We've got an integrator fitting out one site for a car-trim moulder, and they want an automated punching workcell. It's a one-off, so one a year. An operator lays in an arched polypropylene trim by hand, and the cell punches eight clean 6 mm holes through the 2.5 mm wall. Trims are up to 1,500 mm wide and 5 kg. The holes come in left/right pairs: 480 mm apart and straight down; 1,200 apart with the axis leaning 12° back; 1,310 apart leaning 45° back; 1,416 apart leaning 45° outward. The lowest pair sits about 220 mm below the top one.

Loading is from the front, with no door to open each cycle and no more than 600 mm of reach past the guard line. Machine time should be under 15 seconds. Guarding has to meet ISO 13855 and ISO 13857, and nothing may drop or creep if air or power goes. The site gives us 6 bar air and one 120 V, 15 A socket. The floor space is 3.4 m wide, 3.1 m deep and 2.4 m high with all service doors shut. They'll move it with their own truck, forks 150 x 50 mm on 832 mm centres, so keep it below 2.2 tonnes. Scrap has to land in their 520 x 315 x 170 mm totes.

Their fitter must be able to change a worn punch or die without lining everything up again. I'd like the whole thing built for about $90,000, so please don't design anything that needs tooling of its own or a special drive. How you make it and who you buy from is up to you.

**Design reasoning**

**What the trim fixes**

The trim sets eight tool axes. I take 25 MPa as the shear strength of polypropylene, so one hole needs π x 6 x 2.5 x 25 = 1,180 N. A sprung stripper adds about 410 N at the end of the stroke, which makes 1.59 kN per punch. Punch and die have 0.1 mm of clearance a side, so stiffness matters more than strength.

**Bringing the trim to the operator**

A fixed fixture under the tools is simplest, but with the tools where they stand, its furthest die would lie 917 mm behind the guard line, past the 600 mm of reach. A two-sided turntable solves that, but needs a second fixture with eight more dies, which add to the price.

I choose one pallet that slides 400 mm toward the operator. At the loading end the furthest die is 517 mm behind the guard line. The pallet stays inside the posts, so its travel adds no depth.

Three size 25 rails, 500 mm apart, carry six ball carriages. Only the middle rail's carriages sit against a shoulder, so that rail alone sets the pallet's place sideways. The cylinder and brakes lie in line behind the pallet and end well ahead of the rear posts.

**Closing the punching force**

Six heads stand on a plate bridge, the two side units on pedestals behind it, and the dies on the pallet. If the force ran only through the guard frame, the 76.2 mm rail under each bridge foot would alone give up to 0.06 mm at 3 kN, with its ends taken as hinged. Bridge, posts and stand would add to that, and the clearance is 0.1 mm. Two C-frames of 25.4 mm plate therefore reach round the pallet's rear edge and tie the bridge to the stand.

The frame is welded steel tube, 76.2 x 4.76 mm. Bolted aluminium profile is quicker to build, but the same section would give three times as much. The frame is 2,438 mm wide, and the outer cylinders stand out through its side meshes. A frame wide enough to enclose them would be about 0.2 m wider, and would leave less than 0.2 m of the 3.4 m once feet and operator panel are added.

**Stopping the pallet before a hand arrives**

A light curtain with 14 mm resolution replaces a door. ISO 13855 then asks for 2,000 mm/s times the stopping time. The 63 mm cylinder pushes with 1.87 kN, and the loaded pallet weighs about 300 kg. Two spring-applied 3.3 kN rod brakes leave 6,600 - 1,870 = 4,730 N for braking. With 50 ms of response, the pallet stops from 300 mm/s in 0.07 s, which needs 140 mm.

At the loading end, the foremost moving part, the energy chain's bend, is only 129 mm behind the curtain. A hydraulic speed control therefore holds the last 99 mm to 100 mm/s, where 113 mm is enough. With one brake the creep would need 142 mm, so there are two. The speed control absorbs about 200 J a stroke (14 J of motion and 187 J of thrust) and is rated for 350 J.

**Holding the pallet against slanted punches**

The two side units push the pallet forward with 2 x 3.02 x sin 45° = 4.3 kN at full thrust. The brakes hold 6.6 kN, and two 16 mm shot pins in hardened bushes fix the position. Their tips are diamond-shaped, so they locate along the travel only. Pins and trim locators lift only a few kilograms, and their 40 mm cylinders give 750 N.

**Eight heads, one set of tooling**

Electric actuators would need thirteen drives and controllers. Catalogue air cylinders, ordered to stroke and rod length, suit the site's supply and the price. One 50 mm piston gives 1.18 kN, too little, so the upper and outer heads have 50 mm tandems: 2.17 kN, or 1.36 times the need. The upper tandems end at 1,960 mm, well under the height limit. Inner and side heads have single 80 mm pistons with 3.0 kN.

Upper heads run on two 38.1 mm rods in preloaded ball bushings. In the inner and outer heads, cylinder, ram and punch share one line, so one carriage is enough. Each side unit has a saddle on two rails.

All stations share a headed punch, retainer, TPU stripper, die button and die holder. Each holder is centred on its own punch, then drilled and dowelled with its seat. After that, worn tools go back to the same place. Spring-applied rod locks hold the upper heads, and end locks the six slanted ones.

**How the pieces are made**

One cell doesn't pay for moulds or dies. Structural pieces are S235, sawn from tube or bar or laser-cut from plate, and welded. The weldments are stress-relieved before their seats are milled, so those pads start thicker. The rails sit against milled shoulders. The bridge's webs are machined loose, because no cutter reaches into the 239 mm gap later; ground shims take up the welding error.

Rams are milled C45, and retainers, holders and couplings milled or turned 42CrMo4. Punches, dies and bushes are O1, turned, hardened and ground. The nests that touch the trim are acetal, milled or turned. Rails, cylinders, brakes, valves, enclosures and safety devices are bought.

**Air, wiring and scrap**

Air passes a lock-out, a filter-regulator and two dump spools in series, then runs overhead to a twelve-valve manifold on the bridge. The pallet's hoses and leads run through an energy chain on the right. Curtain, door switch and emergency stop act through a two-channel safety relay.

Upper slugs fall through the riser into two inner totes. The others fall through hollow die posts onto chutes that lead to two outer totes. Fork pockets run under the base from its front cross member to its rear one.

**Building and servicing**

Weld and machine the frame, then fit rails, slide cylinder and brakes. The pallet goes on its carriages next, followed by the bridge with its fitted shims. The slanted heads are built on the bench and dowelled on, while the upper ones are built up in place on their deck. Dies are centred after the fixture is mounted, and guards, controls and hoses come last. An interlocked door in the left rear bay reaches the manifold, slide and side units.

**Check against the brief**

- Holes: all eight axes are met, with pairs 480, 1,200, 1,310 and 1,416 mm apart, the lowest 223 mm below the top one, and at least 1.36 times the force. I estimate that a pair at full thrust shifts up to 0.07 mm across its dies, out of 0.1 mm. That is tight, and to be tested. The shot pins' play, 0.03 mm a side in each of two bushes, comes on top and could take it past 0.1 mm. Before release that sum has to be worked out, and the bushes made closer if it fails.
- Trim of 1,500 mm and 5 kg: met. The nests span 1,524 mm, and 5 kg is under 2% of the loaded pallet.
- Reach: met, 517 mm of the 600 mm.
- Machine time: the strokes add up to about 8.5 s of the 15 s before valve delays; to be tested.
- Space: met, about 3.01 x 2.75 x 2.17 m over panel, feet, start box, cabinet and lamp, in 3.4 x 3.1 x 2.4 m.
- Mass: estimated at 1,950 kg; to be weighed.
- Supply: met. The 24 V supply is rated at 240 W, or 2 A at 120 V before its own losses, and the socket gives 15 A. The site's air is 6 bar, and the weakest heads need 4.4 bar to punch.
- ISO 13855: met on paper for a hand through the curtain, with 129 - 113 = 16 mm to spare in the creep. The stopping time must be measured. The locators' stops come within about 200 mm of the curtain when the pallet is out, so the locators may move only with it home.
- ISO 13857: the 23.4 mm mesh cells need 120 mm, and the moving parts behind them are over 150 mm away. Reach over the side guards (1,995 mm) and over the curtain (1,620 mm) still has to be assessed. An arm would pass the low side openings (282 mm high) and the 182 mm under the side base rails, so welded aprons of 1.9 mm sheet close both. They end 15 mm above the floor: a slot that narrow needs 120 mm, and the moving parts are over 700 mm from it. Reach under the curtain (450 mm) is missed: an arm passes there, and the chain's bend comes within 129 mm of the curtain. Before release, an interlocked flap must close the front, where the totes go in and out. It must reach nearly to the floor, as an arm also passes under the front base rail, and must stay locked while the pallet moves. Its hinges, lock and wiring, and how the forks get past it, have to be worked out. The 182 mm under the rear base rail is open too. The moving parts are over 900 mm in from there, past an arm's 850 mm, but a slot over 180 mm can let a whole body in. Before release, a plate cut out for the fork pockets must close it.
- Loss of air or power: missed in part. Rod locks, end locks and brakes hold the upper heads, the raised slanted heads and the pallet. A slanted head caught in mid-stroke and a raised locator rest on trapped air and can creep, and the shot pins have no lock and may sink. Before release, all ten of these cylinders must get spring-applied rod locks that grip harder than the cylinder pushes: the upper heads' locks, rated at 2.5 kN, would slip under the 3.0 kN of the inner and side heads. The locks and their valves add cost and length, so the room for them has to be worked out. The model doesn't yet have these ten rod locks, nor the interlocked front flap and the plate under the rear base rail.
- Forks: met, with openings of 193.7 x 66.7 mm on 832 mm centres.
- Totes: one fits in each of four bays, the narrowest 424 mm wide and 292 mm high at its front opening. Whether every slug slides down the 30° chutes is to be tested.
- Tool change: met sideways by the dowelled retainers and holders. A reground punch needs its depth reset at the rod's joint, which has 2 mm for it.
- Price: not costed, so the $90,000 isn't shown and has to be worked out before release. Stock tube, laser-cut plate, catalogue air cylinders and shared tooling serve it.

design.py (build123d, millimetres) builds the pieces and their assembly, and ends with product, the parts list, where each made piece names the folder of its shop programs. Its other words: bodies: what moves as one, the first standing still; joins: how the copies of a body hold; joints: a tree, each at 0 in the pose drawn; stops: copies that meet at the end of a range; loops: pins that close a linkage; followers: pushed along until they touch; cables: drawn only; order: each copy with the way it comes from, and how far; show: about six seconds of the product at work; carries: the load of its use; yearly: how many are made in a year; spec: the ratings, loads, sizes and flows of such a product; drives: what moves each axis; tools: tool points with their payload; tolerances: datums, sizes and fits that matter, by piece. Part 1 of 6:

FILE: design.py
"""Trim punching workcell: a welded guard frame, a sliding fixture, and eight air-driven punch heads on and behind a plate bridge."""

from collections import namedtuple
from contextlib import contextmanager
from itertools import accumulate
from math import cos, pi, radians, sin, tan

from build123d import *


RIGHT, BACK, UP = Vector(1, 0, 0), Vector(0, 1, 0), Vector(0, 0, 1)
LEFT, FRONT, DOWN = -RIGHT, -BACK, -UP
SIDES = {-1: "left", 1: "right"}
ON = (Align.CENTER, Align.CENTER, Align.MIN)

# Inch stock
SHEET, STRIP = 1.9, 3.04
P5, P6, P10, P13, P16, P19, P25 = 4.76, 6.35, 9.53, 12.7, 15.88, 19.05, 25.4
TUBE, MID_TUBE, SMALL_TUBE, WALL, THIN_WALL = 76.2, 50.8, 38.1, 4.76, 3.175
HALF = TUBE / 2
EDGE_BREAK = 0.5  # on the cut edges that a hand meets

# Metric screws and dowels
PITCH = {4: 0.7, 5: 0.8, 6: 1, 8: 1.25, 10: 1.5, 12: 1.75, 16: 2, 20: 2.5}
FINE, DRILL_POINT = 1.5, 118
CLEAR = {4: 4.5, 5: 5.5, 6: 6.6, 8: 9, 10: 11, 12: 13.5}
SINK = {6: (11, 7), 8: (15, 9)}
NUTS = {4: (7, 3.2), 5: (8, 4.7), 8: (13, 6.8), 12: (18, 10.8), 20: (30, 18)}  # ISO 4032
TIGHT, SLIP, LEAD_IN = -0.02, 0.02, 0.5
WASHER_D, WASHER, FENDER_D = 12, 1.6, 38.1
RivetNut = namedtuple("RivetNut", "hole length plain grip grams")
RIVET_NUTS = {5: RivetNut(7, 13, 6, THIN_WALL, 2), 6: RivetNut(9, 17, 8, WALL, 4), 8: RivetNut(11, 19, 8, WALL, 6), 10: RivetNut(13, 21, 8, THIN_WALL, 9)}

# Guard frame
WIDTH, HEIGHT = 2438.4, 2000
POST_X, SPAN = WIDTH / 2 - HALF, WIDTH - 2 * TUBE
FRONT_Y, MID_Y, REAR_Y = HALF, 1000 + HALF, 2150 + HALF
FRONT_BAY, REAR_BAY = MID_Y - FRONT_Y - TUBE, REAR_Y - MID_Y - TUBE
POST_Z, STUD_OUT = 70, 86
POST_LENGTH = HEIGHT - P5 - POST_Z
BASE_Z, WAIST_Z, BEARER_Z, TOP_Z = 220, 578, 887, HEIGHT - P5 - HALF
BASE_TOP, SKIRT_HEIGHT = BASE_Z + HALF, WAIST_Z - BASE_Z - TUBE
SHORT_POST_Y, REAR_UPRIGHT_X = 1580, -130
APRON_GAP, APRON_LAP = 15, 30  # above the floor, and over the posts
BRACE_X, BRACE_ANGLE = 532, 30
FORK_X, FORK_WIDTH = 416, 203.2
HANGER_X, HANGER_LENGTH, HOSE_BLOCK_Z = 355, 205, 1752
CRADLE_X, CRADLE_Z, CRADLE_ANGLE, CRADLE_REACH, LAMP_SCREW_X = 757, HEIGHT - P5 + SMALL_TUBE / 2, 17, 342, 500
CRADLE_Y, CRADLE_SCREWS = MID_Y - HALF, [(0, 24), (0, 50)]
LAMP_Y, LAMP_Z = CRADLE_Y - CRADLE_REACH - SMALL_TUBE, CRADLE_Z + CRADLE_REACH * tan(radians(CRADLE_ANGLE))
LAMP_HOLE, LAMP_SCREW_WAY = 7.5, 12  # the bought lamp's inserts may be 1.5 off their spacing
LAMP_LENGTH, LAMP_WIDTH, LAMP_BOSS_Z, LAMP_GLAND_Z, GLAND_LENGTH = 1340, 130, 26, 45, 18
MESH, WIRE, MESH_WINDOW = 25, 1.6, (29, 33, 16, 22)  # passes the outer cylinder's rear cap, and is then closed by a split collar
MESH_TOP, MESH_HIGH, MESH_LOW = 1943, 868, 593
HOSE_CELL = (WIDTH / 2 + WIRE, FRONT_Y + 31 * MESH, MESH_TOP - 13.5 * MESH)  # the outer cylinder's rear hose passes an uncut cell
COLLAR_SIZE, COLLAR_THICK, COLLAR_GAP, COLLAR_SCREWS = (156, 95), 3.175, 1, [(side * 2.5 * MESH, 50) for side in SIDES]
MESH_SCREWS_Z, PANEL_BRACKET_SCREWS_Z = (630, 930, 1430, 1680, 1905), (1430, 1505, 1605, 1680)
FRONT_SCREWS_Z = (MESH_SCREWS_Z[1], *PANEL_BRACKET_SCREWS_Z, MESH_SCREWS_Z[-1])
CURTAIN_Z, CURTAIN_LENGTH, CURTAIN_CAP, CURTAIN_OUT, CURTAIN_SEAT, CURTAIN_SECTION = 450, 1170, 35, 22, 14, (46, 40)
CURTAIN_CLIPS_Z, CURTAIN_LEAD_IN, CURTAIN_LEAD_OUT, CURTAIN_TIES_Z = (500, 1520), 13, 5, (1735, 1930)
CONDUIT_D, CONDUIT_RUN_X, CONDUIT_Z, CONDUIT_TIES_Y = 25, POST_X + 10, HEIGHT + 15, range(300, 2000, 320)
CONDUIT_OUT, CONDUIT_TIE_Z = CONDUIT_Z - TOP_Z - HALF, 1930
WAIST_LEAD_X, WAIST_TIES_Y, POST_LEAD_Y, POST_TIES_Z = POST_X - 16, (1200, 1500, 1800), MID_Y + 16, (680, 750)
BUNDLE_TIES_Y = (1340, 1700, 2060)

# Service door in the left rear bay, measured between the middles of its tubes
GATE_SPAN, GATE_RISE, GATE_Z = 1025, 1250, (WAIST_Z + TOP_Z) / 2
GUARD_SWITCH_SCREWS, GATE_STRIP_SCREWS, HANDLE_SCREWS = (-37.5, 37.5), (-587.5, -312.5, 312.5, 587.5), (-60, 60)
HINGES_UP, HINGE_SCREWS, HINGE_THICK, HINGE_LENGTH, HINGE_REACH = (-450, 450), (-18, 18), 10, 60, (REAR_BAY - GATE_SPAN) / 2
ACTUATOR_THICK, GUARD_SWITCH_SIZE, SCREW_FLOOR = 12, (22, 95, 37), 4
GUARD_SWITCH_IN = P25 + WIRE + P5 + ACTUATOR_THICK + GUARD_SWITCH_SIZE[0] / 2 - HALF

# Stand and totes
STAND_Y, CROSS_Y, STAND_Z, RAIL_X = 165, 533, 588, 500
STAND_TOP, RAILS_X = STAND_Z + HALF, (-RAIL_X, 0, RAIL_X)
BAYS_X, RUNNER_OUT, RUNNER_Y, RUNNER_LENGTH = (200, 705), 146, STAND_Y - 26, 1080
TOTE_WIDTH, TOTE_LENGTH, TOTE_HEIGHT, TOTE_NEST = 315, 520, 170, 43
TOTE_STACKS = {-1: (420, 5), 1: (570, 3)}
TOTE_Z = BASE_TOP + THIN_WALL
CHUTE_LEGS, CHUTE_TURNS, CHUTE_RADIUS, CHUTE_LENGTH, CHUTE_SLOPE = (40, 182, 40), (90, 90), 2, 200, 30
CHUTE_SCREWS = [(18, 115), (18, 170)]

# Size 25 profile rail and carriage (HGR25, HGH25CA)
RAIL_WIDTH, RAIL_HEIGHT, RAIL_PITCH, RAIL_END, RAIL_SEAT = 23, 22, 60, 20, 13
CAR_WIDTH, CAR_LENGTH, CAR_HEIGHT, CAR_SCREWS, CAR_THREAD = 48, 84, 40, 35, 8
SLIDE_RAIL, HEAD_RAIL, LOCATOR_RAIL, SLIDE_RAIL_Y = 940, 280, 160, 150

# Every weldment is stress-relieved, and its seats are then milled from thicker plate; rails and carriages lie against milled shoulders
RAIL_SHOULDER, CAR_SHOULDER, CHANNEL_WIDTH, CAR_PLAY, MILLED_CORNER = P16 - P13, P25 - P19, 26, 0.4, 7

# Short-cap tie-rod air cylinders at 6 bar, ordered to stroke and rod length. Only their screw patterns are those of ISO 15552; tandems are ported inside.
# Bores and strokes
Air = namedtuple("Air", "bore side pattern screw rod stroke stages speed")
BAR, CAP, PISTON, TIE_ROD, SPIGOT, FITTING, BARREL_WALL = 6, 22, 16, 7, 40, 22, 2.5
RodEnd = namedtuple("RodEnd", "size pitch engaged free")
JOINT_END = RodEnd(16, FINE, 17, 11)
SLIDE_AIR, PIN_AIR, LOCATOR_AIR = Air(63, 76, 56.5, 8, 20, 406, 1, 300), Air(40, 56, 38, 6, 16, 20, 1, 100), Air(40, 56, 38, 6, 16, 42, 1, 100)
UPPER_AIR, OUTER_AIR = Air(50, 65, 46.5, 8, 20, 100, 2, 150), Air(50, 65, 46.5, 8, 20, 125, 2, 150)
INNER_AIR, SIDE_AIR = Air(80, 94, 72, 10, 20, 150, 1, 150), Air(80, 94, 72, 10, 20, 50, 1, 100)
LOCK_D, LOCK_NOSE, LOCK_LENGTH, LOCK_THREAD = 50, 57, 81, 36
SLIDE_SPIGOT = 45  # ISO 15552, 63 bore: the stock brakes have it, and the slide's cylinder is ordered with it
NOSE, BRAKE_LENGTH, BRAKE_PORT, BRAKE_VALVE_X = 12, 85, 20, 160
BRAKES, BRAKE_STUD, BRAKE_STUD_IN, QUICK_EXHAUST_D, QUICK_EXHAUST_LENGTH, BRAKE_TEE = 2, 215, 16, 20, 50, 20
BRAKE_STACK, BRAKE_TEE_X = BRAKES * BRAKE_LENGTH, -(SLIDE_AIR.side + BRAKE_TEE) / 2 - FITTING
SOFT_START_D, SOFT_START_LENGTH = 12, 40

# Tooling, alike at all eight stations
POINT, POINT_LENGTH, SHANK, PUNCH_LENGTH, PUNCH_HEAD, PUNCH_HEAD_HEIGHT, PUNCH_FILLET, ENTRY = 6, 12, 12, 70, 16, 5, 0.5, 1
DIE_D, DIE_LENGTH, DIE_BORE, DIE_LAND, DIE_RELIEF, SLUG_HOLE = 16, 25, 6.2, 4, 7.5, 10
DIE_SETTING, DIE_SINK = 1, 9
STRIPPER_D, STRIPPER_BORE, STRIPPER_LENGTH, STRIPPER_NOSE, STRIPPER_NECK, STRIPPER_SHORE = 38, 11.5, 51.5, 25.5, 18, "90 Shore A"
BLOCK_LENGTH, BLOCK_WIDTH = 63.5, 38.1
BLOCK_SCREWS, BLOCK_DOWELS = [(-22, 0), (22, 0)], [(-12, -12), (12, 12)]
JOINT_D, JOINT_NECK, JOINT_HEAD, JOINT_WAIST, JOINT_LENGTH, JOINT_THREAD = 25, 16, 8, 9.4, 45, 19
SLOT_FLOOR, SLOT_HEIGHT, SLOT_WIDTH, SLOT_NECK, CONNECTOR_WIDTH = 9, 8.2, 27, 17, 44
JOINT_TOP, DIE_STACK = SLOT_FLOOR + JOINT_LENGTH, DIE_LENGTH + P13

# Pallet
TRAVEL, PALLET_WIDTH, PALLET_Y, PALLET_DEPTH = 400, 1651, 570, 450
PALLET_REAR = PALLET_Y + PALLET_DEPTH
BEAMS_Y = (PALLET_Y + HALF, PALLET_REAR - HALF)
RAIL_Z = STAND_TOP + P13
PAD_Z = RAIL_Z + CAR_HEIGHT
PALLET_Z = PAD_Z + P19 + HALF
DECK_Z = PALLET_Z + HALF + P13
DECK_PORT, DECK_PORT_D, KEY_WAY = (566, 724), 44, 14
DECK_TIES_X, DECK_BUNDLE_D, DECK_BUNDLE_UP = (-225, -105, -20, 135), 14, 20
DOG_X, DOG_Z, SHOCK_Z, SHOCK_LENGTH, SHOCK_STROKE, SHOCK_BUTTON = 302, 629, 649, 95, 15, 6
SHOCK_RESERVE = 1  # stroke that is left when the dogs meet their stops
CREEP_STROKE, CREEP_SPEED, CREEP_NOSE, CREEP_D, CREEP_LENGTH, CREEP_WAY = 100, 100, 30, 28, 250, 36  # the pallet creeps to the loading end
CREEP_ROD, CREEP_PISTON = 10, 20
ANVIL_SECTION, ANVIL_Z, ANVIL_LENGTH = (63.5, 101.6), 610, PALLET_REAR - TRAVEL - CROSS_Y - HALF
PIN_X, BUSH_D, BUSH_BORE, PIN_REACH, PIN_DIAMOND = 368, 25, 16.06, 33, 14
RECEIVER_SCREWS, RECEIVER_DOWELS = [(0, -88), (-28, -62), (28, -62), (-62, -84), (62, -84)], [(-70, -58), (70, -58)]

# Energy chain: the turn at each pin from the fixed end on, at the bend's first pin as it rolls on by sixths of a link, and at a link's stop
CHAIN_X, CHAIN_PITCH, CHAIN_WIDTH, CHAIN_HEIGHT = 585, 25, 46, 20
CHAIN_TURNS, CHAIN_ROLL, CHAIN_STOP = [0] + [36] * 5 + [0] * 9, (36, 28.23, 20.99, 14.4, 8.62, 3.79, 0), 40
CHAIN_WALL, CHAIN_PIN, CHAIN_PLAY, CHAIN_BRACKET, CHAIN_END_PIN, CHAIN_GRIP = 2, 8, 0.2, 3, -13, 26
CHAIN_SCREWS, CHAIN_END_SCREWS = [(-29, 20), (29, 20)], [(34, -14), (34, 14)]
CHAIN_END, CHAIN_DROP = Vector(CHAIN_X, BEAMS_Y[0], PALLET_Z - HALF - P10), CHAIN_BRACKET + 1 + CHAIN_HEIGHT / 2
CHAIN_WAYS = [FRONT.rotate(Axis.X, -heading) for heading in accumulate(CHAIN_TURNS)]
CHAIN_START = CHAIN_END + Vector(0, CHAIN_END_PIN, -CHAIN_DROP) - sum(CHAIN_WAYS, Vector()) * CHAIN_PITCH
CHAIN_PINS = list(accumulate((way * CHAIN_PITCH for way in CHAIN_WAYS), initial=CHAIN_START))
TRAY_DROP = CHAIN_HEIGHT / 2 + CHAIN_PLAY

# Riser, nests and locators
RISER_Y, RISER_WIDTH, RISER_DEPTH, RISER_TOP = 780, 660, 226, 1124
FOOT_TOP, BAR_TOP = DECK_Z + P13, RISER_TOP + P19
RISER_WALL = RISER_TOP - P19 - FOOT_TOP
RISER_SCREWS, RISER_DOWELS = [(x, y) for x in (-385, 385) for y in (-70, 95)], [(-385, 10), (385, 10)]
RISER_TAG_PLATES = [(x, z) for x in (-250, 250) for z in (55, 266)]
RISER_SPARE_SCREWS = [(x + side * 15, 286) for x in (-185, 0, 185) for side in SIDES]
BAR_SCREWS, BAR_DOWELS = [(x, y) for x in (-175, 175) for y in (-20, 80)], [(-175, 30), (175, 30)]
NEST_THICK, NEST_SEAT = 50.8, 12
CROWN_X, CROWN_SCREWS, EDGE_X, EDGE_SCREWS, KEY_SCREWS = 82, (-35, 35), 305, (-18, 18), (-12, 12)
END_X, END_Y, END_Z, END_SCREWS_X, END_SCREWS_Z = 650, 690, DECK_Z + P19, (-18, 18), 20
END_FOOT_SCREWS, END_FOOT_DOWELS = [(-60, 150), (-60, 195), (100, 85), (100, 195)], [(-38, 172), (75, 170)]
LOCATOR_Y, UPRIGHT_Y, UPRIGHT_TOP, LOCATOR_RAIL_Z, CARRIER_Z, LOCATOR_WIDTH = PALLET_Y - MID_TUBE / 2, 637, 1096, 900, 975, 104
PAD_SCREWS, YOKE_SCREWS, YOKE_DEPTH, YOKE_THICK, YOKE_DROP = [(x, y) for x in (-43, 43) for y in (7, 37)], [(-43, -23), (43, -23)], 64, 32, 39
CARRIER_FACE, CARRIER_SINK = UPRIGHT_Y + RAIL_SHOULDER - CAR_HEIGHT - P19, 6.5
LIFT, LIFT_STOP_Z, LIFT_STUD, LIFT_STUD_IN, ANCHOR_FLOAT = 40, 877, 130, 15, 2
REST_X, REST_Y, REST_BAR, REST_LENGTH = 475, 870, 63.5, 275
SENSOR_X, SENSOR_Y, SENSOR_SCREWS, SENSOR_LEAN = 790, 640, [(0, -13), (0, 13)], 30
FIXTURE_BOX_X, FIXTURE_BOX_Y, FIXTURE_BOX_SCREWS, FIXTURE_BOX_PORTS = 555, 643, [(-30, 20), (30, 20)], [(-20, 0), (0, 0), (20, 0)]
JUNCTION_THICK, M8_PLUG_TOP, M12_PLUG_TOP, TRUNK_GLAND = 22, 46, 36, (0, 93, 11)
JUNCTION_SCREWS, JUNCTION_PORTS = [(0, -68), (0, 68)], [(0, 15 * k - 52.5) for k in range(8)]

# Bridge
BRIDGE_Y, BRIDGE_GAP, BRIDGE_HALF, BRIDGE_TOP = 720, 239, 1212, 1438
BRIDGE_MID, BRIDGE_REAR = BRIDGE_Y + P16 + BRIDGE_GAP / 2, BRIDGE_Y + 2 * P16 + BRIDGE_GAP
BRIDGE_Z, SHOULDER_Z = BEARER_Z + HALF + 2 * P16, 1227
BRIDGE_OUTLINE = [(547, 1240), (547, 1197), (675, 1197), (958, BRIDGE_Z), (BRIDGE_HALF, BRIDGE_Z), (BRIDGE_HALF, SHOULDER_Z), (955, BRIDGE_TOP)]
BRIDGE_SCREWS, BRIDGE_DOWELS = [(-10, -75), (-10, 75)], [(-10, 0)]
LABEL_Z, TAG_PLATES_X, TAG_PLATE_SCREWS = 1397, (-905, -130, 335, 905), [(x, y) for x in (-15, 15) for y in (-22, 0, 22)]
HEAD_DECK_Z = BRIDGE_TOP + 2 * P19
HEAD_DECK_SCREWS, HEAD_DECK_DOWELS = [(x, y) for x in (-300, 300) for y in (-92, 105)], [(-150, 105), (150, 105)]
JUNCTION_X, MANIFOLD_Z, MANIFOLD_SCREWS, VALVE_PITCH = 412, 1330, [(x, y) for x in (-175, 175) for y in (-50, 50)], 25

# Stations: centre of the die face, and the tool's tilt from upright
UPPER_X, UPPER_Y, UPPER_Z = 240, 830, BAR_TOP + DIE_LENGTH
INNER_DIE, INNER_TILT = (600, 790, 1025), 12
OUTER_DIE, OUTER_TILT = (708, 800, 945), 45
SIDE_DIE, SIDE_TILT = (655, 895, 950), 45

# Upper heads
GUIDE_X, GUIDE_D, GUIDE_LENGTH, GUIDE_SEAT, GUIDE_CHAMFER = 110, 38.1, 325, 12, 1.5
BUSHING_D, BUSHING_LENGTH, BUSHING_FLANGE, BUSHING_SCREWS, BUSHING_SIDE, BUSHING_SINK = 60.3, 76.2, 12, 55, 72, 1
BUSHING_PRELOAD, BUSHING_FLOAT = 0.005, 0.3  # each bushing is matched to its rod, and floats in the deck until it is screwed down
SHELF_TOP, SHELF_WIDTH, BRACKET_BACK = 1662, 130, 50
BRACKET_HEIGHT = SHELF_TOP - P19 - HEAD_DECK_Z
TOOL_PLATE_W = UPPER_AIR.stroke - ENTRY + PUNCH_LENGTH

# Angled heads, measured along the tool from the upper end of the ram
INNER_RAM, OUTER_RAM, RAM_CAR, RAM_MOUNT = 178, 228, -45, 59
BASE_WIDTH, BASE_ENDS, BASE_RAIL, BASE_THICK = 110, (-245, 90), -240, P19 + RAIL_SHOULDER
BASE_SCREWS, BASE_DOWELS = [(x, w) for x in (-42, 42) for w in (-185, -25)], [(-42, -105), (42, -105)]
RAM_AXIS = CAR_HEIGHT + BLOCK_WIDTH / 2
WEB_DEPTH, INNER_WEB_Z = RAM_AXIS + P19 + P5, 1200

# Side units, measured along the tool from the die face
SADDLE_WIDTH, SADDLE_ENDS, SIDE_RAIL_X, SIDE_RAIL_W, SIDE_CAR, SIDE_MOUNT, SEAT_W = 205, (90, 325), 62, 5, 240, 340, 290
TOOL_BLOCK_W, TOOL_BLOCK_LENGTH, TOOL_BLOCK_HEIGHT = SIDE_AIR.stroke - ENTRY + PUNCH_LENGTH, 66, 50.8
BACKING_W = TOOL_BLOCK_W + TOOL_BLOCK_LENGTH
TOOL_BLOCK_SCREWS, BACKING_SCREWS = [(-45, 168), (45, 168)], [(-52, BACKING_W + P25 / 2), (52, BACKING_W + P25 / 2)]
TOOL_BLOCK_DOWELS, PEDESTAL_TIE_Z = [(-28, 168), (28, 168)], 975
SEAT_SCREWS, SEAT_DOWELS = [(x, SEAT_W + w) for x in (-115, 115) for w in (-55, 55)], [(-115, SEAT_W), (115, SEAT_W)]
SIDE_AXIS = CAR_HEIGHT + P19 + TOOL_BLOCK_HEIGHT / 2
SEAT_DEPTH = SIDE_AXIS + P19 + P5 + P13
BEAM_Y = SIDE_DIE[1] + SEAT_W * sin(radians(SIDE_TILT)) + SEAT_DEPTH * cos(radians(SIDE_TILT))
SEAT_Z = SIDE_DIE[2] + SEAT_W * cos(radians(SIDE_TILT)) - SEAT_DEPTH * sin(radians(SIDE_TILT))
STOP_PLATE_Y = BEAM_Y - HALF - P19
STOP_SETTING, STOP_STUD, BEAM_LENGTH, STAND_JUNCTION_X = 7, 42, 1420, -200
STOP_LENGTH = STOP_PLATE_Y - PALLET_REAR - P19 - STOP_SETTING

# Two C-frames reach round the pallet's rear edge, and close the punching force between the bridge and the stand's bearers.
# A pair of heads at full force moves its punches up to 0.07 mm across their dies, and all six together 0.09, in a clearance of 0.1 a side
C_FRAME_X, C_THROAT, C_BACK, C_JAW_Y, C_JAW_Z, C_ARM_Z = RAIL_X - HALF - P25 / 2, PALLET_REAR + 15, 1290, 700, 440, (1255, 1420)
C_FLANGE_Z, C_FLANGE_SIZE, C_FLANGE_SCREWS = sum(C_ARM_Z) / 2, (110, 190), [(x, z) for x in (-38, 38) for z in (-65, 65)]

# Controls
STATION_Y, STATION_BLOCK, STATION_TOP, BUTTON_BOX_Z = 850, 70, 1900, 1742
STATION_SCREWS, BUTTON_BOX_SCREWS, BUTTONS_UP = [(x, y) for x in (-65, 65) for y in (-78, 85)], [(0, -60), (0, 115)], (82, 23, -36, -95)
BUTTON_BOX_SIZE, MANIFOLD_THICK = (90, 275, 60), 30
LOCK_VALVE_X, LOCK_VALVE_THICK, LOCK_VALVE_SCREWS = 80, 28, [(0, -25), (0, 25)]
EXHAUST_LENGTH, EXHAUST_THICK, EXHAUST_SCREWS = 84, 44, [(0, -16), (0, 16)]
PANEL_AT, PANEL_TURN, PANEL_SIZE, DOOR = (1433, -20, 1480), 42, (330, 406, 152), 16
SCREEN_AT, SCREEN_CUTOUT, SELECTORS, LATCH_AT, OPERATOR_HOLE = (-4, 82), (200, 152), [(x, -100) for x in (-84, -4, 76)], (138, -5), 22.5
HUB_X, GLAND_X, HUB_OUT, START_GLAND = -90, -110, 70, (-48, 58)
START_CABLE_D, ENTRY_THICK, ENTRY_SCREWS = 14, 12, [(-32, 0), (32, 0)]
SCREEN_STUDS = [(x, y) for x in (-109, 109) for y in (-60, 60)]
PANEL_BRACKET_Z, PANEL_BRACKET_HEIGHT, PANEL_BRACKET_RADIUS, PANEL_SCREW_BACK, PANEL_SCREWS_UP = 1400, 310, 8, 120, (-40, 160)
START_AT, START_TURN, START_SIZE = (1436, -33, 750), 40, (218, 150, 120)
START_LEGS, START_RADIUS, START_WIDTH, START_END, START_BOLTS = (264, 61), 9, 160, 136, [(-55, -7), (55, -7)]
START_FLANGE_X, START_ARM_Y = START_END - START_LEGS[0] - START_RADIUS - P6, (P13 - START_WIDTH) / 2
START_ARM_X = (WIDTH / 2 - START_AT[0] - START_ARM_Y * sin(radians(START_TURN))) / cos(radians(START_TURN))
START_SCREWS, TOUCH_AT, STOP_AT = [(x, y) for x in (-120, 120) for y in (-50, 50)], (-55, -10), (62, 10)
CABINET_X, CABINET_Z, CABINET_SIZE = 520, 1260, (1219, 1219, 305)
CABINET_SCREWS, SUBPANEL_SCREWS = [(x, y) for x in (-500, 500) for y in (-570, 570)], [(x, y) for x in (-520, 520) for y in (-500, 500)]
SUBPANEL_HOLE = 10  # ISO 273 coarse for M8
STANDOFF, DIN_ROWS, DIN_LENGTH, DIN_SCREWS_X, DUCT_ROWS = 15, (400, 100, -200), 1000, (-480, 480), (250, -50)
ENTRIES_X, LOW_ENTRIES_X, ENTRY_OUT, CONDUIT_X = [440 - 22 * k for k in range(16)], {-1: -120, 1: -160}, 50, 60
MAINS_X, DISCONNECT_X, BREAKERS_X, SUPPLY_X, FUSES_X, PLC_X, RELAY_X, DIN_HEIGHT = 440, 353, 280, 160, -20, 200, -60, 7.5
TERMINALS_WIDTH, PLC_WIDTH, RELAY_WIDTH, SWITCH_WIDTH, SUPPLY_WIDTH, FUSES_WIDTH = 640, 320, 45, 54, 62, 64
MAINS_BLOCK, END_STOP, PLUG_AT = 12, 9.5, (CABINET_X - MAINS_X, 2480, 12)
BREAKER_POLE, MAINS_SHIFT, MAINS_DROP_X = SWITCH_WIDTH / 3, 8, 233
EARTHS_X = [MAINS_X + MAINS_BLOCK * k for k in (1, 2, 3)]
EARTH_STUD, FRAME_EARTH, DOOR_EARTH, DOOR_STUD = (EARTHS_X[0], -400), (360, CABINET_SCREWS[0][1]), (560, -100), 10
LOCK_WASHER, LUG, LUG_LENGTH, LUG_BARREL_Z = 0.6, 0.8, 18, 2.6
CABINET_LATCHES = [(-570, -400), (-570, 400)]
AIR_PANEL_X, AIR_PANEL_WIDTH, AIR_SET_Z, AIR_SET_SCREWS = -525, 390, 1300, [(x, 48) for x in (-75, 75)]
DUMP_COILS_X, PRESSURE_SWITCH_X, AIR_PLUGS_Y, AIR_AXIS, SPOOL_SENSORS = (-53, -23), -112, 82, 42, (-38, 12, 96)
AIR_PANEL_SCREWS = [(side * (AIR_PANEL_WIDTH / 2 - 30), z - AIR_SET_Z) for side in SIDES for z in (WAIST_Z, TOP_Z)]

# The panel bracket runs back along the post, out to the right, and along the panel's side wall.
GUARD_FACE = WIDTH / 2 + 2 * WIRE + P6
PANEL = Plane(PANEL_AT, x_dir=RIGHT.rotate(Axis.Z, -PANEL_TURN), z_dir=FRONT.rotate(Axis.Z, -PANEL_TURN))
PANEL_BRACKET = Plane((GUARD_FACE, 12, PANEL_BRACKET_Z), x_dir=BACK, z_dir=RIGHT)
PANEL_BRACKET_TURNS, PANEL_BRACKET_ENDS = (90, PANEL_TURN - 90), (105, 85)


# ---------------------------------------------------------------- Features

Bore = namedtuple("Bore", "kind at way d depth blind pitch")
Recess = namedtuple("Recess", "at way width length depth")
BORES, RECESSES, RIMS = [], [], []  # the machined holes, the milled seats and the faces with broken edges, as the tables of a drawing list them


def square(pitch, x=0, y=0):
    return [(x + i * pitch / 2, y + j * pitch / 2) for i in SIDES for j in SIDES]


def shifted(points, x=0, y=0, side=1):
    return [(side * (u + x), v + y) for u, v in points]


def both(points):
    return [(side * x, y) for side in SIDES for x, y in points]


def level(points, z):
    return [(x, y, z) for x, y in points]


def column(heights, x=0):
    return [(x, y) for y in heights]


def symmetric(points):
    """A whole outline from its right half, which is listed upward."""
    return points + [(-x, y) for x, y in reversed(points)]


def rail_holes(length, x=0, start=0):
    return [(x, start + y) for y in range(RAIL_END, length, RAIL_PITCH)]


def rounds(points, d, length, way=UP, mode=Mode.ADD):
    with Locations(*[Plane(point, z_dir=way).location for point in points]):
        Cylinder(d / 2, length, align=ON, mode=mode)


def blocks(points, width, depth, height, mode=Mode.ADD):
    with Locations(*points):
        Box(width, depth, height, align=ON, mode=mode)


def pilot(bore):
    """Size and depth of the drill that goes before a tap or reamer."""
    if bore.kind == "tap":
        return round(bore.d - bore.pitch + 0.01, 1), bore.depth + 3 * bore.pitch * bore.blind
    return round(bore.d - (0.2 if bore.d < 13 else 0.5), 1), bore.depth + 1.5 * bore.blind


def machined(kind, points, d, depth, way, blind=False, pitch=0):
    BORES.extend(Bore(kind, Vector(point), way, d, depth, blind, pitch) for point in points)
    rounds(points, d, depth, way, Mode.SUBTRACT)
    if blind:
        core, reach = pilot(BORES[-1])
        rounds(points, core, reach, way, Mode.SUBTRACT)
        with Locations(*[Plane(Vector(point) + way * reach, z_dir=way).location for point in points]):
            Cone(core / 2, 0, core / 2 / tan(radians(DRILL_POINT / 2)), align=ON, mode=Mode.SUBTRACT)


def drilled(points, d, depth, way=DOWN):
    machined("drill", points, d, depth, way)


def tapped(points, size, depth, way=DOWN, blind=False, pitch=None):
    machined("tap", points, size, depth, way, blind, pitch or PITCH[size])


def countersunk(points, d, way):
    BORES.extend(Bore("lead-in", Vector(point), way, d, LEAD_IN, False, 0) for point in points)
    with Locations(*[Plane(point, z_dir=way).location for point in points]):
        Cone(d / 2 + LEAD_IN, d / 2 - LEAD_IN, 2 * LEAD_IN, align=ON, mode=Mode.SUBTRACT)


def reamed(points, d, depth, way=DOWN, blind=False):
    """A fitted hole, with a lead-in at each open end."""
    machined("ream", points, d, depth, way, blind)
    countersunk(points, round(d), way)
    if not blind:
        countersunk([Vector(point) + way * depth for point in points], round(d), -way)


def rivet_holes(points, size, wall, way=DOWN):
    """For flush rivet nuts, where the wall is too thin to tap."""
    drilled(points, RIVET_NUTS[size].hole, wall, way)
    countersunk(points, RIVET_NUTS[size].hole, way)


def counterbored(points, size, depth, way=DOWN, sink=None):
    drilled(points, CLEAR[size], depth, way)
    machined("sink", points, SINK[size][0], sink or SINK[size][1], way)


def plate(width, depth, thick, corner=3, at=(0, 0), z=0, mode=Mode.ADD):
    with BuildSketch(Plane.XY.offset(z)) as outline:
        with Locations(at):
            RectangleRounded(width, depth, corner) if corner else Rectangle(width, depth)
    extrude(outline.sketch, thick, mode=mode)


def milled(x, y, z, width, length, depth, way=DOWN):
    """A flat seat, sunk into the face at z."""
    RECESSES.append(Recess(Vector(x, y, z), way, width, length, depth))
    plate(width, length, depth, MILLED_CORNER, (x, y), min(z, z + way.Z * depth), Mode.SUBTRACT)


def rail_seat(length, floor, x=0, start=0, width=CHANNEL_WIDTH):
    """The rail is pushed against the left flank as its screws are tightened."""
    milled(x + (width - RAIL_WIDTH) / 2, start + length / 2, floor + RAIL_SHOULDER, width, length + 2 * MILLED_CORNER, RAIL_SHOULDER)


def carriage_seat(x, y, length, left=0, right=CAR_PLAY):
    """A channel right through the underside, with this room at each flank; the carriage is pushed against the one that has none as its screws are tightened."""
    milled(x + (right - left) / 2, y, -CAR_SHOULDER, CAR_WIDTH + left + right, length + 4 * MILLED_CORNER, CAR_SHOULDER, UP)


def break_edges(rims=None):
    """A chamfer round these faces: as a rule both faces of a plate, or both ends of a tube."""
    rims = rims or faces().filter_by(Axis.Z).sort_by(Axis.Z)
    RIMS.extend(rims)
    chamfer(rims.edges(), EDGE_BREAK)


def profile(points, thick, corner=0, plane=Plane.XY, mode=Mode.ADD):
    with BuildSketch(plane) as outline:
        Polygon(*points, align=None)
        if corner:
            fillet(outline.vertices(), corner)
    extrude(outline.sketch, thick, dir=plane.z_dir, mode=mode)


def turned(points, mode=Mode.ADD):
    """A body of revolution about Z from (diameter, z) corners."""
    with BuildSketch(Plane.XZ) as section:
        Polygon(*[(d / 2, z) for d, z in points], align=None)
    revolve(section.sketch, Axis.Z, mode=mode)


def tube(length, size=TUBE, width=None, start=0, end=0):
    """Box tube along Z; start and end are its mitres."""
    wall, over = WALL if size == TUBE else THIN_WALL, size * bool(start or end)
    with BuildSketch(Plane.XY.offset(-over)) as section:
        RectangleRounded(width or size, size, 2 * wall)
        RectangleRounded((width or size) - 2 * wall, size - 2 * wall, wall, mode=Mode.SUBTRACT)
    extrude(section.sketch, length + 2 * over)
    if over:
        split(bisect_by=Plane((0, 0, 0), z_dir=(-tan(radians(start)), 0, 1)), keep=Keep.TOP)
        split(bisect_by=Plane((0, 0, length), z_dir=(-tan(radians(end)), 0, 1)), keep=Keep.BOTTOM)


def flanges(legs, turns, thick, radius):
    """The underside of each flat of a sheet that starts along X and is bent about Y."""
    planes = [Plane.XY]
    for leg, turn in zip(legs, turns):
        centre = radius + thick if turn > 0 else -radius
        planes.append(Plane(planes[-1].location * Pos(leg, 0, centre) * Rot(0, -turn, 0) * Pos(0, 0, -centre)))
    return planes


def folded(legs, turns, thick, radius, width):
    for plane, leg, turn in zip(flanges(legs, turns, thick, radius), legs, (*turns, 0)):
        profile([(0, 0), (leg, 0), (leg, width), (0, width)], thick, plane=plane)
        if turn:
            with BuildSketch(Plane(plane.from_local_coords((leg, width / 2, thick / 2)), x_dir=BACK, z_dir=plane.x_dir)) as edge:
                Rectangle(width, thick)
            centre = plane.from_local_coords((leg, 0, radius + thick if turn > 0 else -radius))
            revolve(edge.sketch, Axis(centre, FRONT if turn > 0 else BACK), abs(turn))


def wall_points(way, heights, size=TUBE):
    return [way * size / 2 + UP * z for z in heights]


def panel_bracket_legs():
    """The middle leg is as long as brings the last one onto the panel's side wall."""
    first, last = PANEL_BRACKET_ENDS
    start = PANEL_BRACKET.from_local_coords(flanges((first, 0, last), PANEL_BRACKET_TURNS, P6, PANEL_BRACKET_RADIUS)[-1].origin)
    return first, (-PANEL_SIZE[0] / 2 - P6 - PANEL.to_local_coords(start).X) / cos(radians(PANEL_TURN)), last


def station(die, tilt, lean):
    """Origin on the die face, Z up the tool, X toward the way it leans."""
    a = radians(tilt)
    return Plane(die, x_dir=lean * cos(a) - UP * sin(a), z_dir=lean * sin(a) + UP * cos(a))


def end_stations(side):
    dies = {"Inner": (INNER_DIE, INNER_TILT, BACK), "Outer": (OUTER_DIE, OUTER_TILT, RIGHT * side), "Side": (SIDE_DIE, SIDE_TILT, BACK)}
    return {name: station((side * x, y, z), tilt, lean) for name, ((x, y, z), tilt, lean) in dies.items()}


def ram_end(air, ram):
    return air.stroke - ENTRY + PUNCH_LENGTH + ram


def barrel_length(air):
    return CAP + air.stages * (air.stroke + PISTON + CAP)


POST_TOPS = {name: die.offset(-DIE_STACK).origin for name, die in end_stations(1).items()}
SLUG_WAYS = [(top.X, top.Y) for top in POST_TOPS.values()]
UPPER_DIES = both([(UPPER_X, UPPER_Y - RISER_Y)])
UPPER_AXES = both([(UPPER_X, UPPER_Y - BRIDGE_MID)])
GUIDE_AXES = [(x + side * GUIDE_X, y) for x, y in UPPER_AXES for side in SIDES]
PALLET_SCREWS = [point for x in RAILS_X for y in BEAMS_Y for point in square(CAR_SCREWS, x, y)]


# ---------------------------------------------------------------- Guard frame and stand

def post(*faces, heights=MESH_SCREWS_Z):
    tube(POST_LENGTH)
    for face in faces:
        rivet_holes(wall_points(face, [z - POST_Z for z in heights]), 6, WALL, -face)


def front_post(side):
    post(RIGHT * side, heights=FRONT_SCREWS_Z)
    rivet_holes(wall_points(FRONT, [CURTAIN_Z - POST_Z - CURTAIN_CAP / 2, CURTAIN_Z - POST_Z + CURTAIN_LENGTH + CURTAIN_CAP / 2]), 6, WALL, BACK)


def make_left_front_post():
    with BuildPart() as part:
        front_post(-1)
    return part.part


def make_right_front_post():
    with BuildPart() as part:
        front_post(1)
    return part.part


def make_post():
    with BuildPart() as part:
        post(RIGHT)
    return part.part


def make_corner_post():
    with BuildPart() as part:
        post(BACK)
        rivet_holes([(-HALF, HINGE_REACH - HALF, GATE_Z - POST_Z + up + z) for up in HINGES_UP for z in HINGE_SCREWS], 6, WALL, RIGHT)
    return part.part


def make_door_post():
    with BuildPart() as part:
        post(LEFT, heights=FRONT_SCREWS_Z)
        rivet_holes([(GUARD_SWITCH_IN, HALF, GATE_Z - POST_Z + z) for z in GUARD_SWITCH_SCREWS], 6, WALL, FRONT)
    return part.part


def door_stile(outside, fittings):
    tube(GATE_RISE, P25, start=45, end=-45)
    for face, heights in ((outside, fittings), (-outside, GATE_STRIP_SCREWS + GUARD_SWITCH_SCREWS)):
        rivet_holes(wall_points(face, [GATE_RISE / 2 + z for z in heights], P25), 5, THIN_WALL, -face)


def make_hinge_stile():
    with BuildPart() as part:
        door_stile(FRONT, [up + z for up in HINGES_UP for z in HINGE_SCREWS])
    return part.part


def make_latch_stile():
    with BuildPart() as part:
        door_stile(BACK, HANDLE_SCREWS)
    return part.part


def make_door_rail():
    with BuildPart() as part:
        tube(GATE_SPAN, P25, start=45, end=-45)
    return part.part


def make_door_strip():
    with BuildPart() as part:
        plate(P19, GATE_RISE + 10, P5)
        break_edges()
        rounds(level(column(GATE_STRIP_SCREWS + GUARD_SWITCH_SCREWS), 0), 6, P5, mode=Mode.SUBTRACT)
    return part.part


def make_tube_cap():
    with BuildPart() as part:
        plate(TUBE, TUBE, P5, 2 * WALL)
    return part.part


def make_station_cap():
    with BuildPart() as part:
        plate(MID_TUBE, MID_TUBE, STRIP, 2 * THIN_WALL)
    return part.part


def make_small_tube_cap():
    with BuildPart() as part:
        plate(SMALL_TUBE, SMALL_TUBE, STRIP, 2 * THIN_WALL)
    return part.part


def make_foot_plate():
    with BuildPart() as part:
        plate(170, 100, P19, 6, at=(35, 0))
        plate(24, 24, P19, 10, mode=Mode.SUBTRACT)  # vents the post
        tapped([(STUD_OUT, 0, P19)], 20, P19)
    return part.part


def make_front_bay_rail():
    with BuildPart() as part:
        tube(FRONT_BAY)
    return part.part


def make_rear_bay_rail():
    with BuildPart() as part:
        tube(REAR_BAY)
    return part.part


def make_cross_rail():
    with BuildPart() as part:
        tube(SPAN)
    return part.part


def make_header():
    with BuildPart() as part:
        tube(SPAN)
        rivet_holes([(-HALF, y - HALF, SPAN / 2 + x) for x, y in both(shifted(CRADLE_SCREWS, CRADLE_X))], 8, WALL, RIGHT)
    return part.part


def make_rear_cross_rail():
    with BuildPart() as part:
        tube(SPAN)
        rivet_holes(wall_points(BACK, [SPAN / 2 + AIR_PANEL_X + x for x, _ in AIR_PANEL_SCREWS[::2]]), 6, WALL, FRONT)
    return part.part


def make_short_post():
    with BuildPart() as part:
        tube(SKIRT_HEIGHT)
    return part.part


def make_rear_upright():
    with BuildPart() as part:
        tube(TOP_Z - WAIST_Z - TUBE)
        rivet_holes(wall_points(BACK, [z - WAIST_Z - HALF for z in MESH_SCREWS_Z]), 6, WALL, FRONT)
    return part.part


def make_cabinet_rail():
    with BuildPart() as part:
        start = REAR_UPRIGHT_X + HALF
        tube(SPAN / 2 - start, MID_TUBE)
        rivet_holes(wall_points(BACK, [CABINET_X + x - start for x, _ in CABINET_SCREWS[::2]], MID_TUBE), 10, THIN_WALL, FRONT)
        rivet_holes(wall_points(BACK, [CABINET_X - FRAME_EARTH[0] - start], MID_TUBE), 5, THIN_WALL, FRONT)
    return part.part


def make_brace():
    with BuildPart() as part:
        tube((SPAN / 2 - BRACE_X) / sin(radians(BRACE_ANGLE)), start=BRACE_ANGLE, end=BRACE_ANGLE - 90)
    return part.part


def make_fork_tube():
    with BuildPart() as part:
        tube(REAR_Y - STAND_Y + TUBE, width=FORK_WIDTH)
        break_edges()
    return part.part


def make_side_skirt():
    with BuildPart() as part:
        plate(FRONT_BAY, BEARER_Z - WAIST_Z - TUBE, SHEET)
    return part.part


def bay_apron(bay):
    """Drawn from the floor up. It laps the posts and rails from outside, and passes the levelling feet by 3 mm"""
    low, high, shoulder = bay / 2 - APRON_LAP, bay / 2 + APRON_LAP, POST_Z + 5
    profile(symmetric([(low, APRON_GAP), (low, shoulder), (high, shoulder), (high, WAIST_Z)]), SHEET, 3)
    break_edges()


def make_front_bay_apron():
    with BuildPart() as part:
        bay_apron(FRONT_BAY)
    return part.part


def make_rear_bay_apron():
    with BuildPart() as part:
        bay_apron(REAR_BAY)
    return part.part


def make_rear_skirt():
    with BuildPart() as part:
        plate(SPAN, SKIRT_HEIGHT, SHEET)
    return part.part


def make_stand_leg():
    with BuildPart() as part:
        tube(STAND_Z - BASE_Z - TUBE)
    return part.part


def make_stand_front_beam():
    with BuildPart() as part:
        tube(2 * (RAIL_X + HALF - P5))
    return part.part


def make_stand_rear_beam():
    with BuildPart() as part:
        tube(BEAM_LENGTH)
        tapped(wall_points(LEFT, [BEAM_LENGTH / 2 + STAND_JUNCTION_X + y for _, y in JUNCTION_SCREWS]), 4, WALL, RIGHT)
    return part.part


def make_stand_centre_bearer():
    with BuildPart() as part:
        tube(BEAM_Y - STAND_Y - TUBE)
    return part.part


def chute_plane(side):
    """On the stand's side face, at the upper edge of the chute's flange; Y runs along the chute."""
    down = Vector(0, -cos(radians(CHUTE_SLOPE)), -sin(radians(CHUTE_SLOPE)))
    top = Vector(side * (RAIL_X + HALF), 883, 675)
    return Plane(top + down * CHUTE_LENGTH * (side > 0), x_dir=RIGHT.cross(down), z_dir=RIGHT * side)


def chute_screws(side):
    return [(side * -p.X, p.Y, p.Z) for p in map(chute_plane(-1).from_local_coords, CHUTE_SCREWS)]


def make_stand_side_bearer():
    with BuildPart() as part:
        tube(BEAM_Y - STAND_Y - TUBE)
        for side in SIDES:
            rivet_holes([(side * HALF, STAND_Z - z, y - STAND_Y - HALF) for _, y, z in chute_screws(side)], 6, WALL, LEFT * side)
    return part.part


def make_stand_cross_tube():
    with BuildPart() as part:
        tube(RAIL_X - TUBE)
    return part.part


def make_rail_pad():
    with BuildPart() as part:
        plate(44, SLIDE_RAIL + 10, P13 + RAIL_SHOULDER, at=(0, SLIDE_RAIL / 2))
        rail_seat(SLIDE_RAIL, P13)  # all three in one setting of the frame, level and parallel within 0.02
        tapped(level(rail_holes(SLIDE_RAIL), P13), 6, P13)
    return part.part


def make_receiver_pad():
    with BuildPart() as part:
        plate(170, 54, P13, at=(0, CROSS_Y - BEAMS_Y[0] + 2))
        tapped(level(RECEIVER_SCREWS, P13), 10, P13)
        reamed(level(RECEIVER_DOWELS, P13), 8 + TIGHT, P13)
    return part.part


def make_stop_anvil():
    with BuildPart() as part:
        Box(*ANVIL_SECTION, ANVIL_LENGTH, align=ON)  # takes the pallet at the loading end, clear of the receiver
    return part.part

def make_c_frame():
    with BuildPart() as part:
        jaw_top, flange, (low, high) = STAND_TOP - 10, BRIDGE_REAR + P5 + P19, C_ARM_Z
        inside = [(C_JAW_Y, jaw_top), (C_THROAT, jaw_top), (C_THROAT, low - 50), (flange, low)]
        back = [(flange, high), (1130, high), (C_BACK, low - 50), (C_BACK, C_JAW_Z + 80), (C_BACK - 80, C_JAW_Z)]
        profile(shifted([*inside, *back, (1000, C_JAW_Z), (C_JAW_Y, 555)], -BEAM_Y, -STAND_Z), P25, 8)
        break_edges()
        plate(TUBE + 1, TUBE + 1, P25, 9, (0.5, -0.5), mode=Mode.SUBTRACT)  # it hangs on the stand's rear beam, and is welded all round it
    return part.part


def make_c_frame_flange():
    with BuildPart() as part:
        plate(*C_FLANGE_SIZE, P19, 6)
        drilled(level(C_FLANGE_SCREWS, P19), CLEAR[12], P19)
    return part.part


def make_c_frame_shim():
    with BuildPart() as part:
        plate(*C_FLANGE_SIZE, P5, 6)  # ground to the gap that the dowelled bridge leaves
        rounds(level(C_FLANGE_SCREWS, 0), 15, P5, mode=Mode.SUBTRACT)
    return part.part


def make_pedestal_tie():
    with BuildPart() as part:
        tube(SIDE_DIE[0] - RAIL_X)  # from the C-frame to the side unit's pedestal
    return part.part


def make_stop_plate():
    with BuildPart() as part:
        low = STAND_Z - 20 - PALLET_Z
        profile(symmetric([(HALF + 1, STAND_TOP + 1 - PALLET_Z), (HALF + 1, low), (345, low), (345, 30), (60, 30), (45, 48)]), P19, 5)
        break_edges()
        rounds([(0, 0, 0)], SLIDE_SPIGOT + 0.5, P19, mode=Mode.SUBTRACT)
        rounds([(-DOG_X, SHOCK_Z - PALLET_Z, 0)], CREEP_WAY, P19, mode=Mode.SUBTRACT)  # passes the speed control's body
        drilled(level(square(SLIDE_AIR.pattern), P19), CLEAR[SLIDE_AIR.screw], P19)
        tapped(level(both([(DOG_X, 0)]), P19), 12, P19)
        tapped([(BRAKE_VALVE_X + x, 0, 0) for _, x in LOCK_VALVE_SCREWS], 4, 10, UP, blind=True)
    return part.part


def make_pedestal():
    with BuildPart() as part:
        tube(SEAT_Z - STAND_TOP, end=-SIDE_TILT)
    return part.part


def make_pedestal_seat():
    with BuildPart() as part:
        plate(260, 150, P13, 6, at=(0, SEAT_W))
        break_edges()
        tapped(level(SEAT_SCREWS, P13), 10, P13)
        reamed(level(SEAT_DOWELS, P13), 8 + TIGHT, P13)
    return part.part


def make_tote_runner():
    with BuildPart() as part:
        profile([(0, 0), (SMALL_TUBE, 0), (SMALL_TUBE, THIN_WALL), (THIN_WALL, THIN_WALL), (THIN_WALL, SMALL_TUBE), (0, SMALL_TUBE)], RUNNER_LENGTH)
        break_edges()
    return part.part


def make_chain_tray():
    with BuildPart() as part:
        plate(84, 300, P6, at=(RAIL_X + HALF + 42 - CHAIN_X, -85))
        tapped(level(CHAIN_SCREWS, P6), 5, P6)
    return part.part


def make_hose_hanger():
    with BuildPart() as part:
        tube(HANGER_LENGTH, MID_TUBE)
        rivet_holes(wall_points(FRONT, [HOSE_BLOCK_Z + up - (TOP_Z - HALF - HANGER_LENGTH) for _, up in EXHAUST_SCREWS], MID_TUBE), 5, THIN_WALL, BACK)
    return part.part


def make_cradle_foot():
    with BuildPart() as part:
        Box(SMALL_TUBE, SMALL_TUBE, 64, align=ON)
        drilled(wall_points(FRONT, [y for _, y in CRADLE_SCREWS], SMALL_TUBE), CLEAR[8], SMALL_TUBE, BACK)
    return part.part


def make_cradle_arm():
    with BuildPart() as part:
        tube(CRADLE_REACH / cos(radians(CRADLE_ANGLE)), SMALL_TUBE, start=-CRADLE_ANGLE, end=-CRADLE_ANGLE)
    return part.part


def make_cradle_tie():
    with BuildPart() as part:
        tube(2 * CRADLE_X - SMALL_TUBE, SMALL_TUBE)
    return part.part


def make_cradle_bar():
    with BuildPart() as part:
        tube(2 * CRADLE_X + SMALL_TUBE, SMALL_TUBE)
        places = [CRADLE_X + SMALL_TUBE / 2 + side * LAMP_SCREW_X for side in SIDES]
        drilled(wall_points(FRONT, places, SMALL_TUBE), LAMP_HOLE, THIN_WALL, BACK)
        drilled(wall_points(BACK, places, SMALL_TUBE), LAMP_SCREW_WAY, THIN_WALL, FRONT)  # ways in for the lamp's screws
    return part.part


def make_start_box_arm():
    with BuildPart() as part:
        plate(P13, TUBE, START_FLANGE_X - P10 - START_ARM_X + P13, 0, z=-P13)
        split(bisect_by=Plane((0, 0, 0), z_dir=UP.rotate(Axis.Y, START_TURN)), keep=Keep.TOP)
    return part.part


def make_start_box_plate():
    with BuildPart() as part:
        plate(START_WIDTH, TUBE, P10)
        tapped(level(START_BOLTS, P10), 8, P10)
    return part.part


def make_start_box_shelf():
    with BuildPart() as part:
        folded(START_LEGS, (-90,), P6, START_RADIUS, START_WIDTH)
        tapped(level(shifted(START_SCREWS, START_END, START_WIDTH / 2), P6), 6, P6)
        drilled([(START_END - START_FLANGE_X, START_WIDTH / 2 + y, P6 - HALF + z) for y, z in START_BOLTS], CLEAR[8], P6, LEFT)
    return part.part


def clamp_strip(bottom, heights):
    plate(SMALL_TUBE, MESH_TOP - bottom, P6, at=(0, (bottom - MESH_TOP) / 2))
    break_edges()
    rounds([(0, z - MESH_TOP, 0) for z in heights], 7, P6, mode=Mode.SUBTRACT)


def make_short_clamp_strip():
    with BuildPart() as part:
        clamp_strip(MESH_HIGH, FRONT_SCREWS_Z)
    return part.part


def make_long_clamp_strip():
    with BuildPart() as part:
        clamp_strip(MESH_LOW, MESH_SCREWS_Z)
    return part.part


def make_mesh_collar():
    """Half of a clear collar. It follows the outer cylinder's barrel and tie rods where they slant through the mesh"""
    barrel, rods = OUTER_AIR.bore + 2 * (BARREL_WALL + COLLAR_GAP), OUTER_AIR.pattern
    slanted = lambda size: size / sin(radians(OUTER_TILT)) + COLLAR_THICK / tan(radians(OUTER_TILT))
    with BuildPart() as part:
        with BuildSketch() as outline:
            RectangleRounded(*COLLAR_SIZE, 3, align=(Align.CENTER, Align.MIN))
            SlotOverall(slanted(barrel), barrel, rotation=90, mode=Mode.SUBTRACT)
            with GridLocations(rods, 0, 2, 1):
                SlotOverall(slanted(rods + TIE_ROD) + 2 * COLLAR_GAP, barrel - rods, rotation=90, mode=Mode.SUBTRACT)
            fillet(outline.vertices().filter_by_position(Axis.X, -rods / 2, rods / 2), 1)
        extrude(amount=COLLAR_THICK)
        rounds(level(COLLAR_SCREWS, 0), CLEAR[6], COLLAR_THICK, mode=Mode.SUBTRACT)
    return part.part


def make_slug_chute():
    with BuildPart() as part:
        folded(CHUTE_LEGS, CHUTE_TURNS, SHEET, CHUTE_RADIUS, CHUTE_LENGTH)
        rounds([(x, end, 0) for x, y in CHUTE_SCREWS for end in (y, CHUTE_LENGTH - y)], 7, SHEET, mode=Mode.SUBTRACT)
    return part.part


# ---------------------------------------------------------------- Slide


def make_pallet_beam():
    with BuildPart() as part:
        tube(PALLET_WIDTH - 2 * P5)
        middle = PALLET_WIDTH / 2 - P5
        drilled([(-HALF, y, middle + x) for rail in RAILS_X for x, y in square(CAR_SCREWS, rail)], KEY_WAY, TUBE, RIGHT)  # ways in for the carriage screws
    return part.part


def make_pallet_cross_tube():
    with BuildPart() as part:
        tube(PALLET_DEPTH - 2 * TUBE)
    return part.part


def make_carriage_pad():
    with BuildPart() as part:
        plate(110, TUBE, P19)
        drilled(level(square(CAR_SCREWS), P19), CLEAR[6], P19)
    return part.part


def make_master_pad():
    with BuildPart() as part:
        plate(110, TUBE, P19 + CAR_SHOULDER, z=-CAR_SHOULDER)
        carriage_seat(0, 0, TUBE)  # the middle rail alone places the pallet sideways
        drilled(level(square(CAR_SCREWS), P19), CLEAR[6], P19)
    return part.part


def make_bush_pad():
    with BuildPart() as part:
        plate(70, 54, P19)
        reamed([(0, 0, P19)], BUSH_D, P19)
    return part.part


def make_chain_pad():
    with BuildPart() as part:
        plate(70, 46, P10, at=(9, 0))
        tapped(level(CHAIN_END_SCREWS, P10), 5, P10)
    return part.part


def make_coupling_pad():
    with BuildPart() as part:
        plate(90, 50, P19)
        tapped(level(BLOCK_SCREWS, P19), 6, P19)
    return part.part


def make_stop_dog():
    with BuildPart() as part:
        plate(64, 130, P19, at=(0, 65))
        tapped([(0, SHOCK_Z - DOG_Z, P19)], 20, P19, pitch=FINE)
    return part.part


def make_rod_anchor():
    with BuildPart() as part:
        Box(TUBE, MID_TUBE, 84, align=(Align.CENTER, Align.CENTER, Align.MAX))
        # A sunken T-slot, in which the locator's joint floats 1.5 mm fore and aft and freely sideways
        milled(0, 0, 0, TUBE + 4 * MILLED_CORNER, SLOT_WIDTH + ANCHOR_FLOAT, JOINT_TOP - P25)
        blocks([(0, 0, -JOINT_LENGTH)], TUBE, SLOT_NECK + ANCHOR_FLOAT, JOINT_LENGTH, Mode.SUBTRACT)
        blocks([(0, 0, -JOINT_LENGTH)], TUBE, SLOT_WIDTH + ANCHOR_FLOAT, SLOT_HEIGHT, Mode.SUBTRACT)
    return part.part


def make_pallet_deck():
    with BuildPart() as part:
        plate(PALLET_WIDTH - 12, PALLET_DEPTH - 20, P13, 6, at=(0, PALLET_DEPTH / 2))  # stitched to the tubes from below, and faced with them
        break_edges()
        top = lambda points, x=0, y=0: level(shifted(points, x, y - PALLET_Y), P13)
        rounds(top(both(SLUG_WAYS)), 40, P13, DOWN, Mode.SUBTRACT)
        rounds(top([DECK_PORT]), DECK_PORT_D, P13, DOWN, Mode.SUBTRACT)
        rounds(top(UPPER_DIES, y=RISER_Y), 90, P13, DOWN, Mode.SUBTRACT)
        drilled(top(PALLET_SCREWS), KEY_WAY, P13)  # ways in for the carriage screws
        tapped(top(RISER_SCREWS, y=RISER_Y), 10, P13)
        tapped(top(both(shifted(END_FOOT_SCREWS, END_X, END_Y))), 8, P13)
        tapped(top(both([(REST_X, REST_Y)])), 12, P13)
        tapped(top(both(shifted(SENSOR_SCREWS, SENSOR_X, SENSOR_Y) + shifted(FIXTURE_BOX_SCREWS, FIXTURE_BOX_X, FIXTURE_BOX_Y))), 4, P13)
        reamed(top(RISER_DOWELS, y=RISER_Y) + top(both(shifted(END_FOOT_DOWELS, END_X, END_Y))), 8 + TIGHT, P13)
    return part.part


def make_pin_receiver():
    with BuildPart() as part:
        notch = CROSS_Y + HALF - 3 - BEAMS_Y[0]
        profile([(-92, -103), (92, -103), (92, 40), (-29, 40), (-29, notch), (-92, notch)], P19, 3)
        drilled(level(RECEIVER_SCREWS, P19), CLEAR[10], P19)
        reamed(level(RECEIVER_DOWELS, P19), 8 + SLIP, P19)
        drilled(level(square(PIN_AIR.pattern), P19), CLEAR[6], P19)
        reamed([(0, 0, P19)], BUSH_D, P19)
    return part.part


PIN_BUSH = [(BUSH_D - 1, 0), (BUSH_D + 0.03, 1), (BUSH_D + 0.03, P19 - 1), (BUSH_D - 1, P19)]
STOP_POST = [(29, 0), (31, 1), (31, STOP_LENGTH), (12, STOP_LENGTH), (12, STOP_LENGTH + STOP_STUD - 1.5), (9, STOP_LENGTH + STOP_STUD)]
STUD_RELIEF = 4


def relief(size, z):
    """The thread's run-out groove above the shoulder at z."""
    root = size - 1.5 * PITCH[size]
    turned([(root, z), (size + 1, z), (size + 1, z + STUD_RELIEF), (root, z + STUD_RELIEF)], Mode.SUBTRACT)


def make_pin_bush():
    with BuildPart() as part:
        turned([(BUSH_BORE, 0), *PIN_BUSH, (BUSH_BORE, P19)])
        countersunk([(0, 0, 0)], PIN_AIR.rod, UP)
        countersunk([(0, 0, P19)], PIN_AIR.rod, DOWN)
    return part.part


def make_stop_post():
    with BuildPart() as part:
        turned([(0, 0), *STOP_POST, (0, STOP_POST[-1][1])])
        relief(12, STOP_LENGTH)
        drilled([(15.5, 0, STOP_LENGTH - 20)], 8, 31, LEFT)  # for a tommy bar
    return part.part
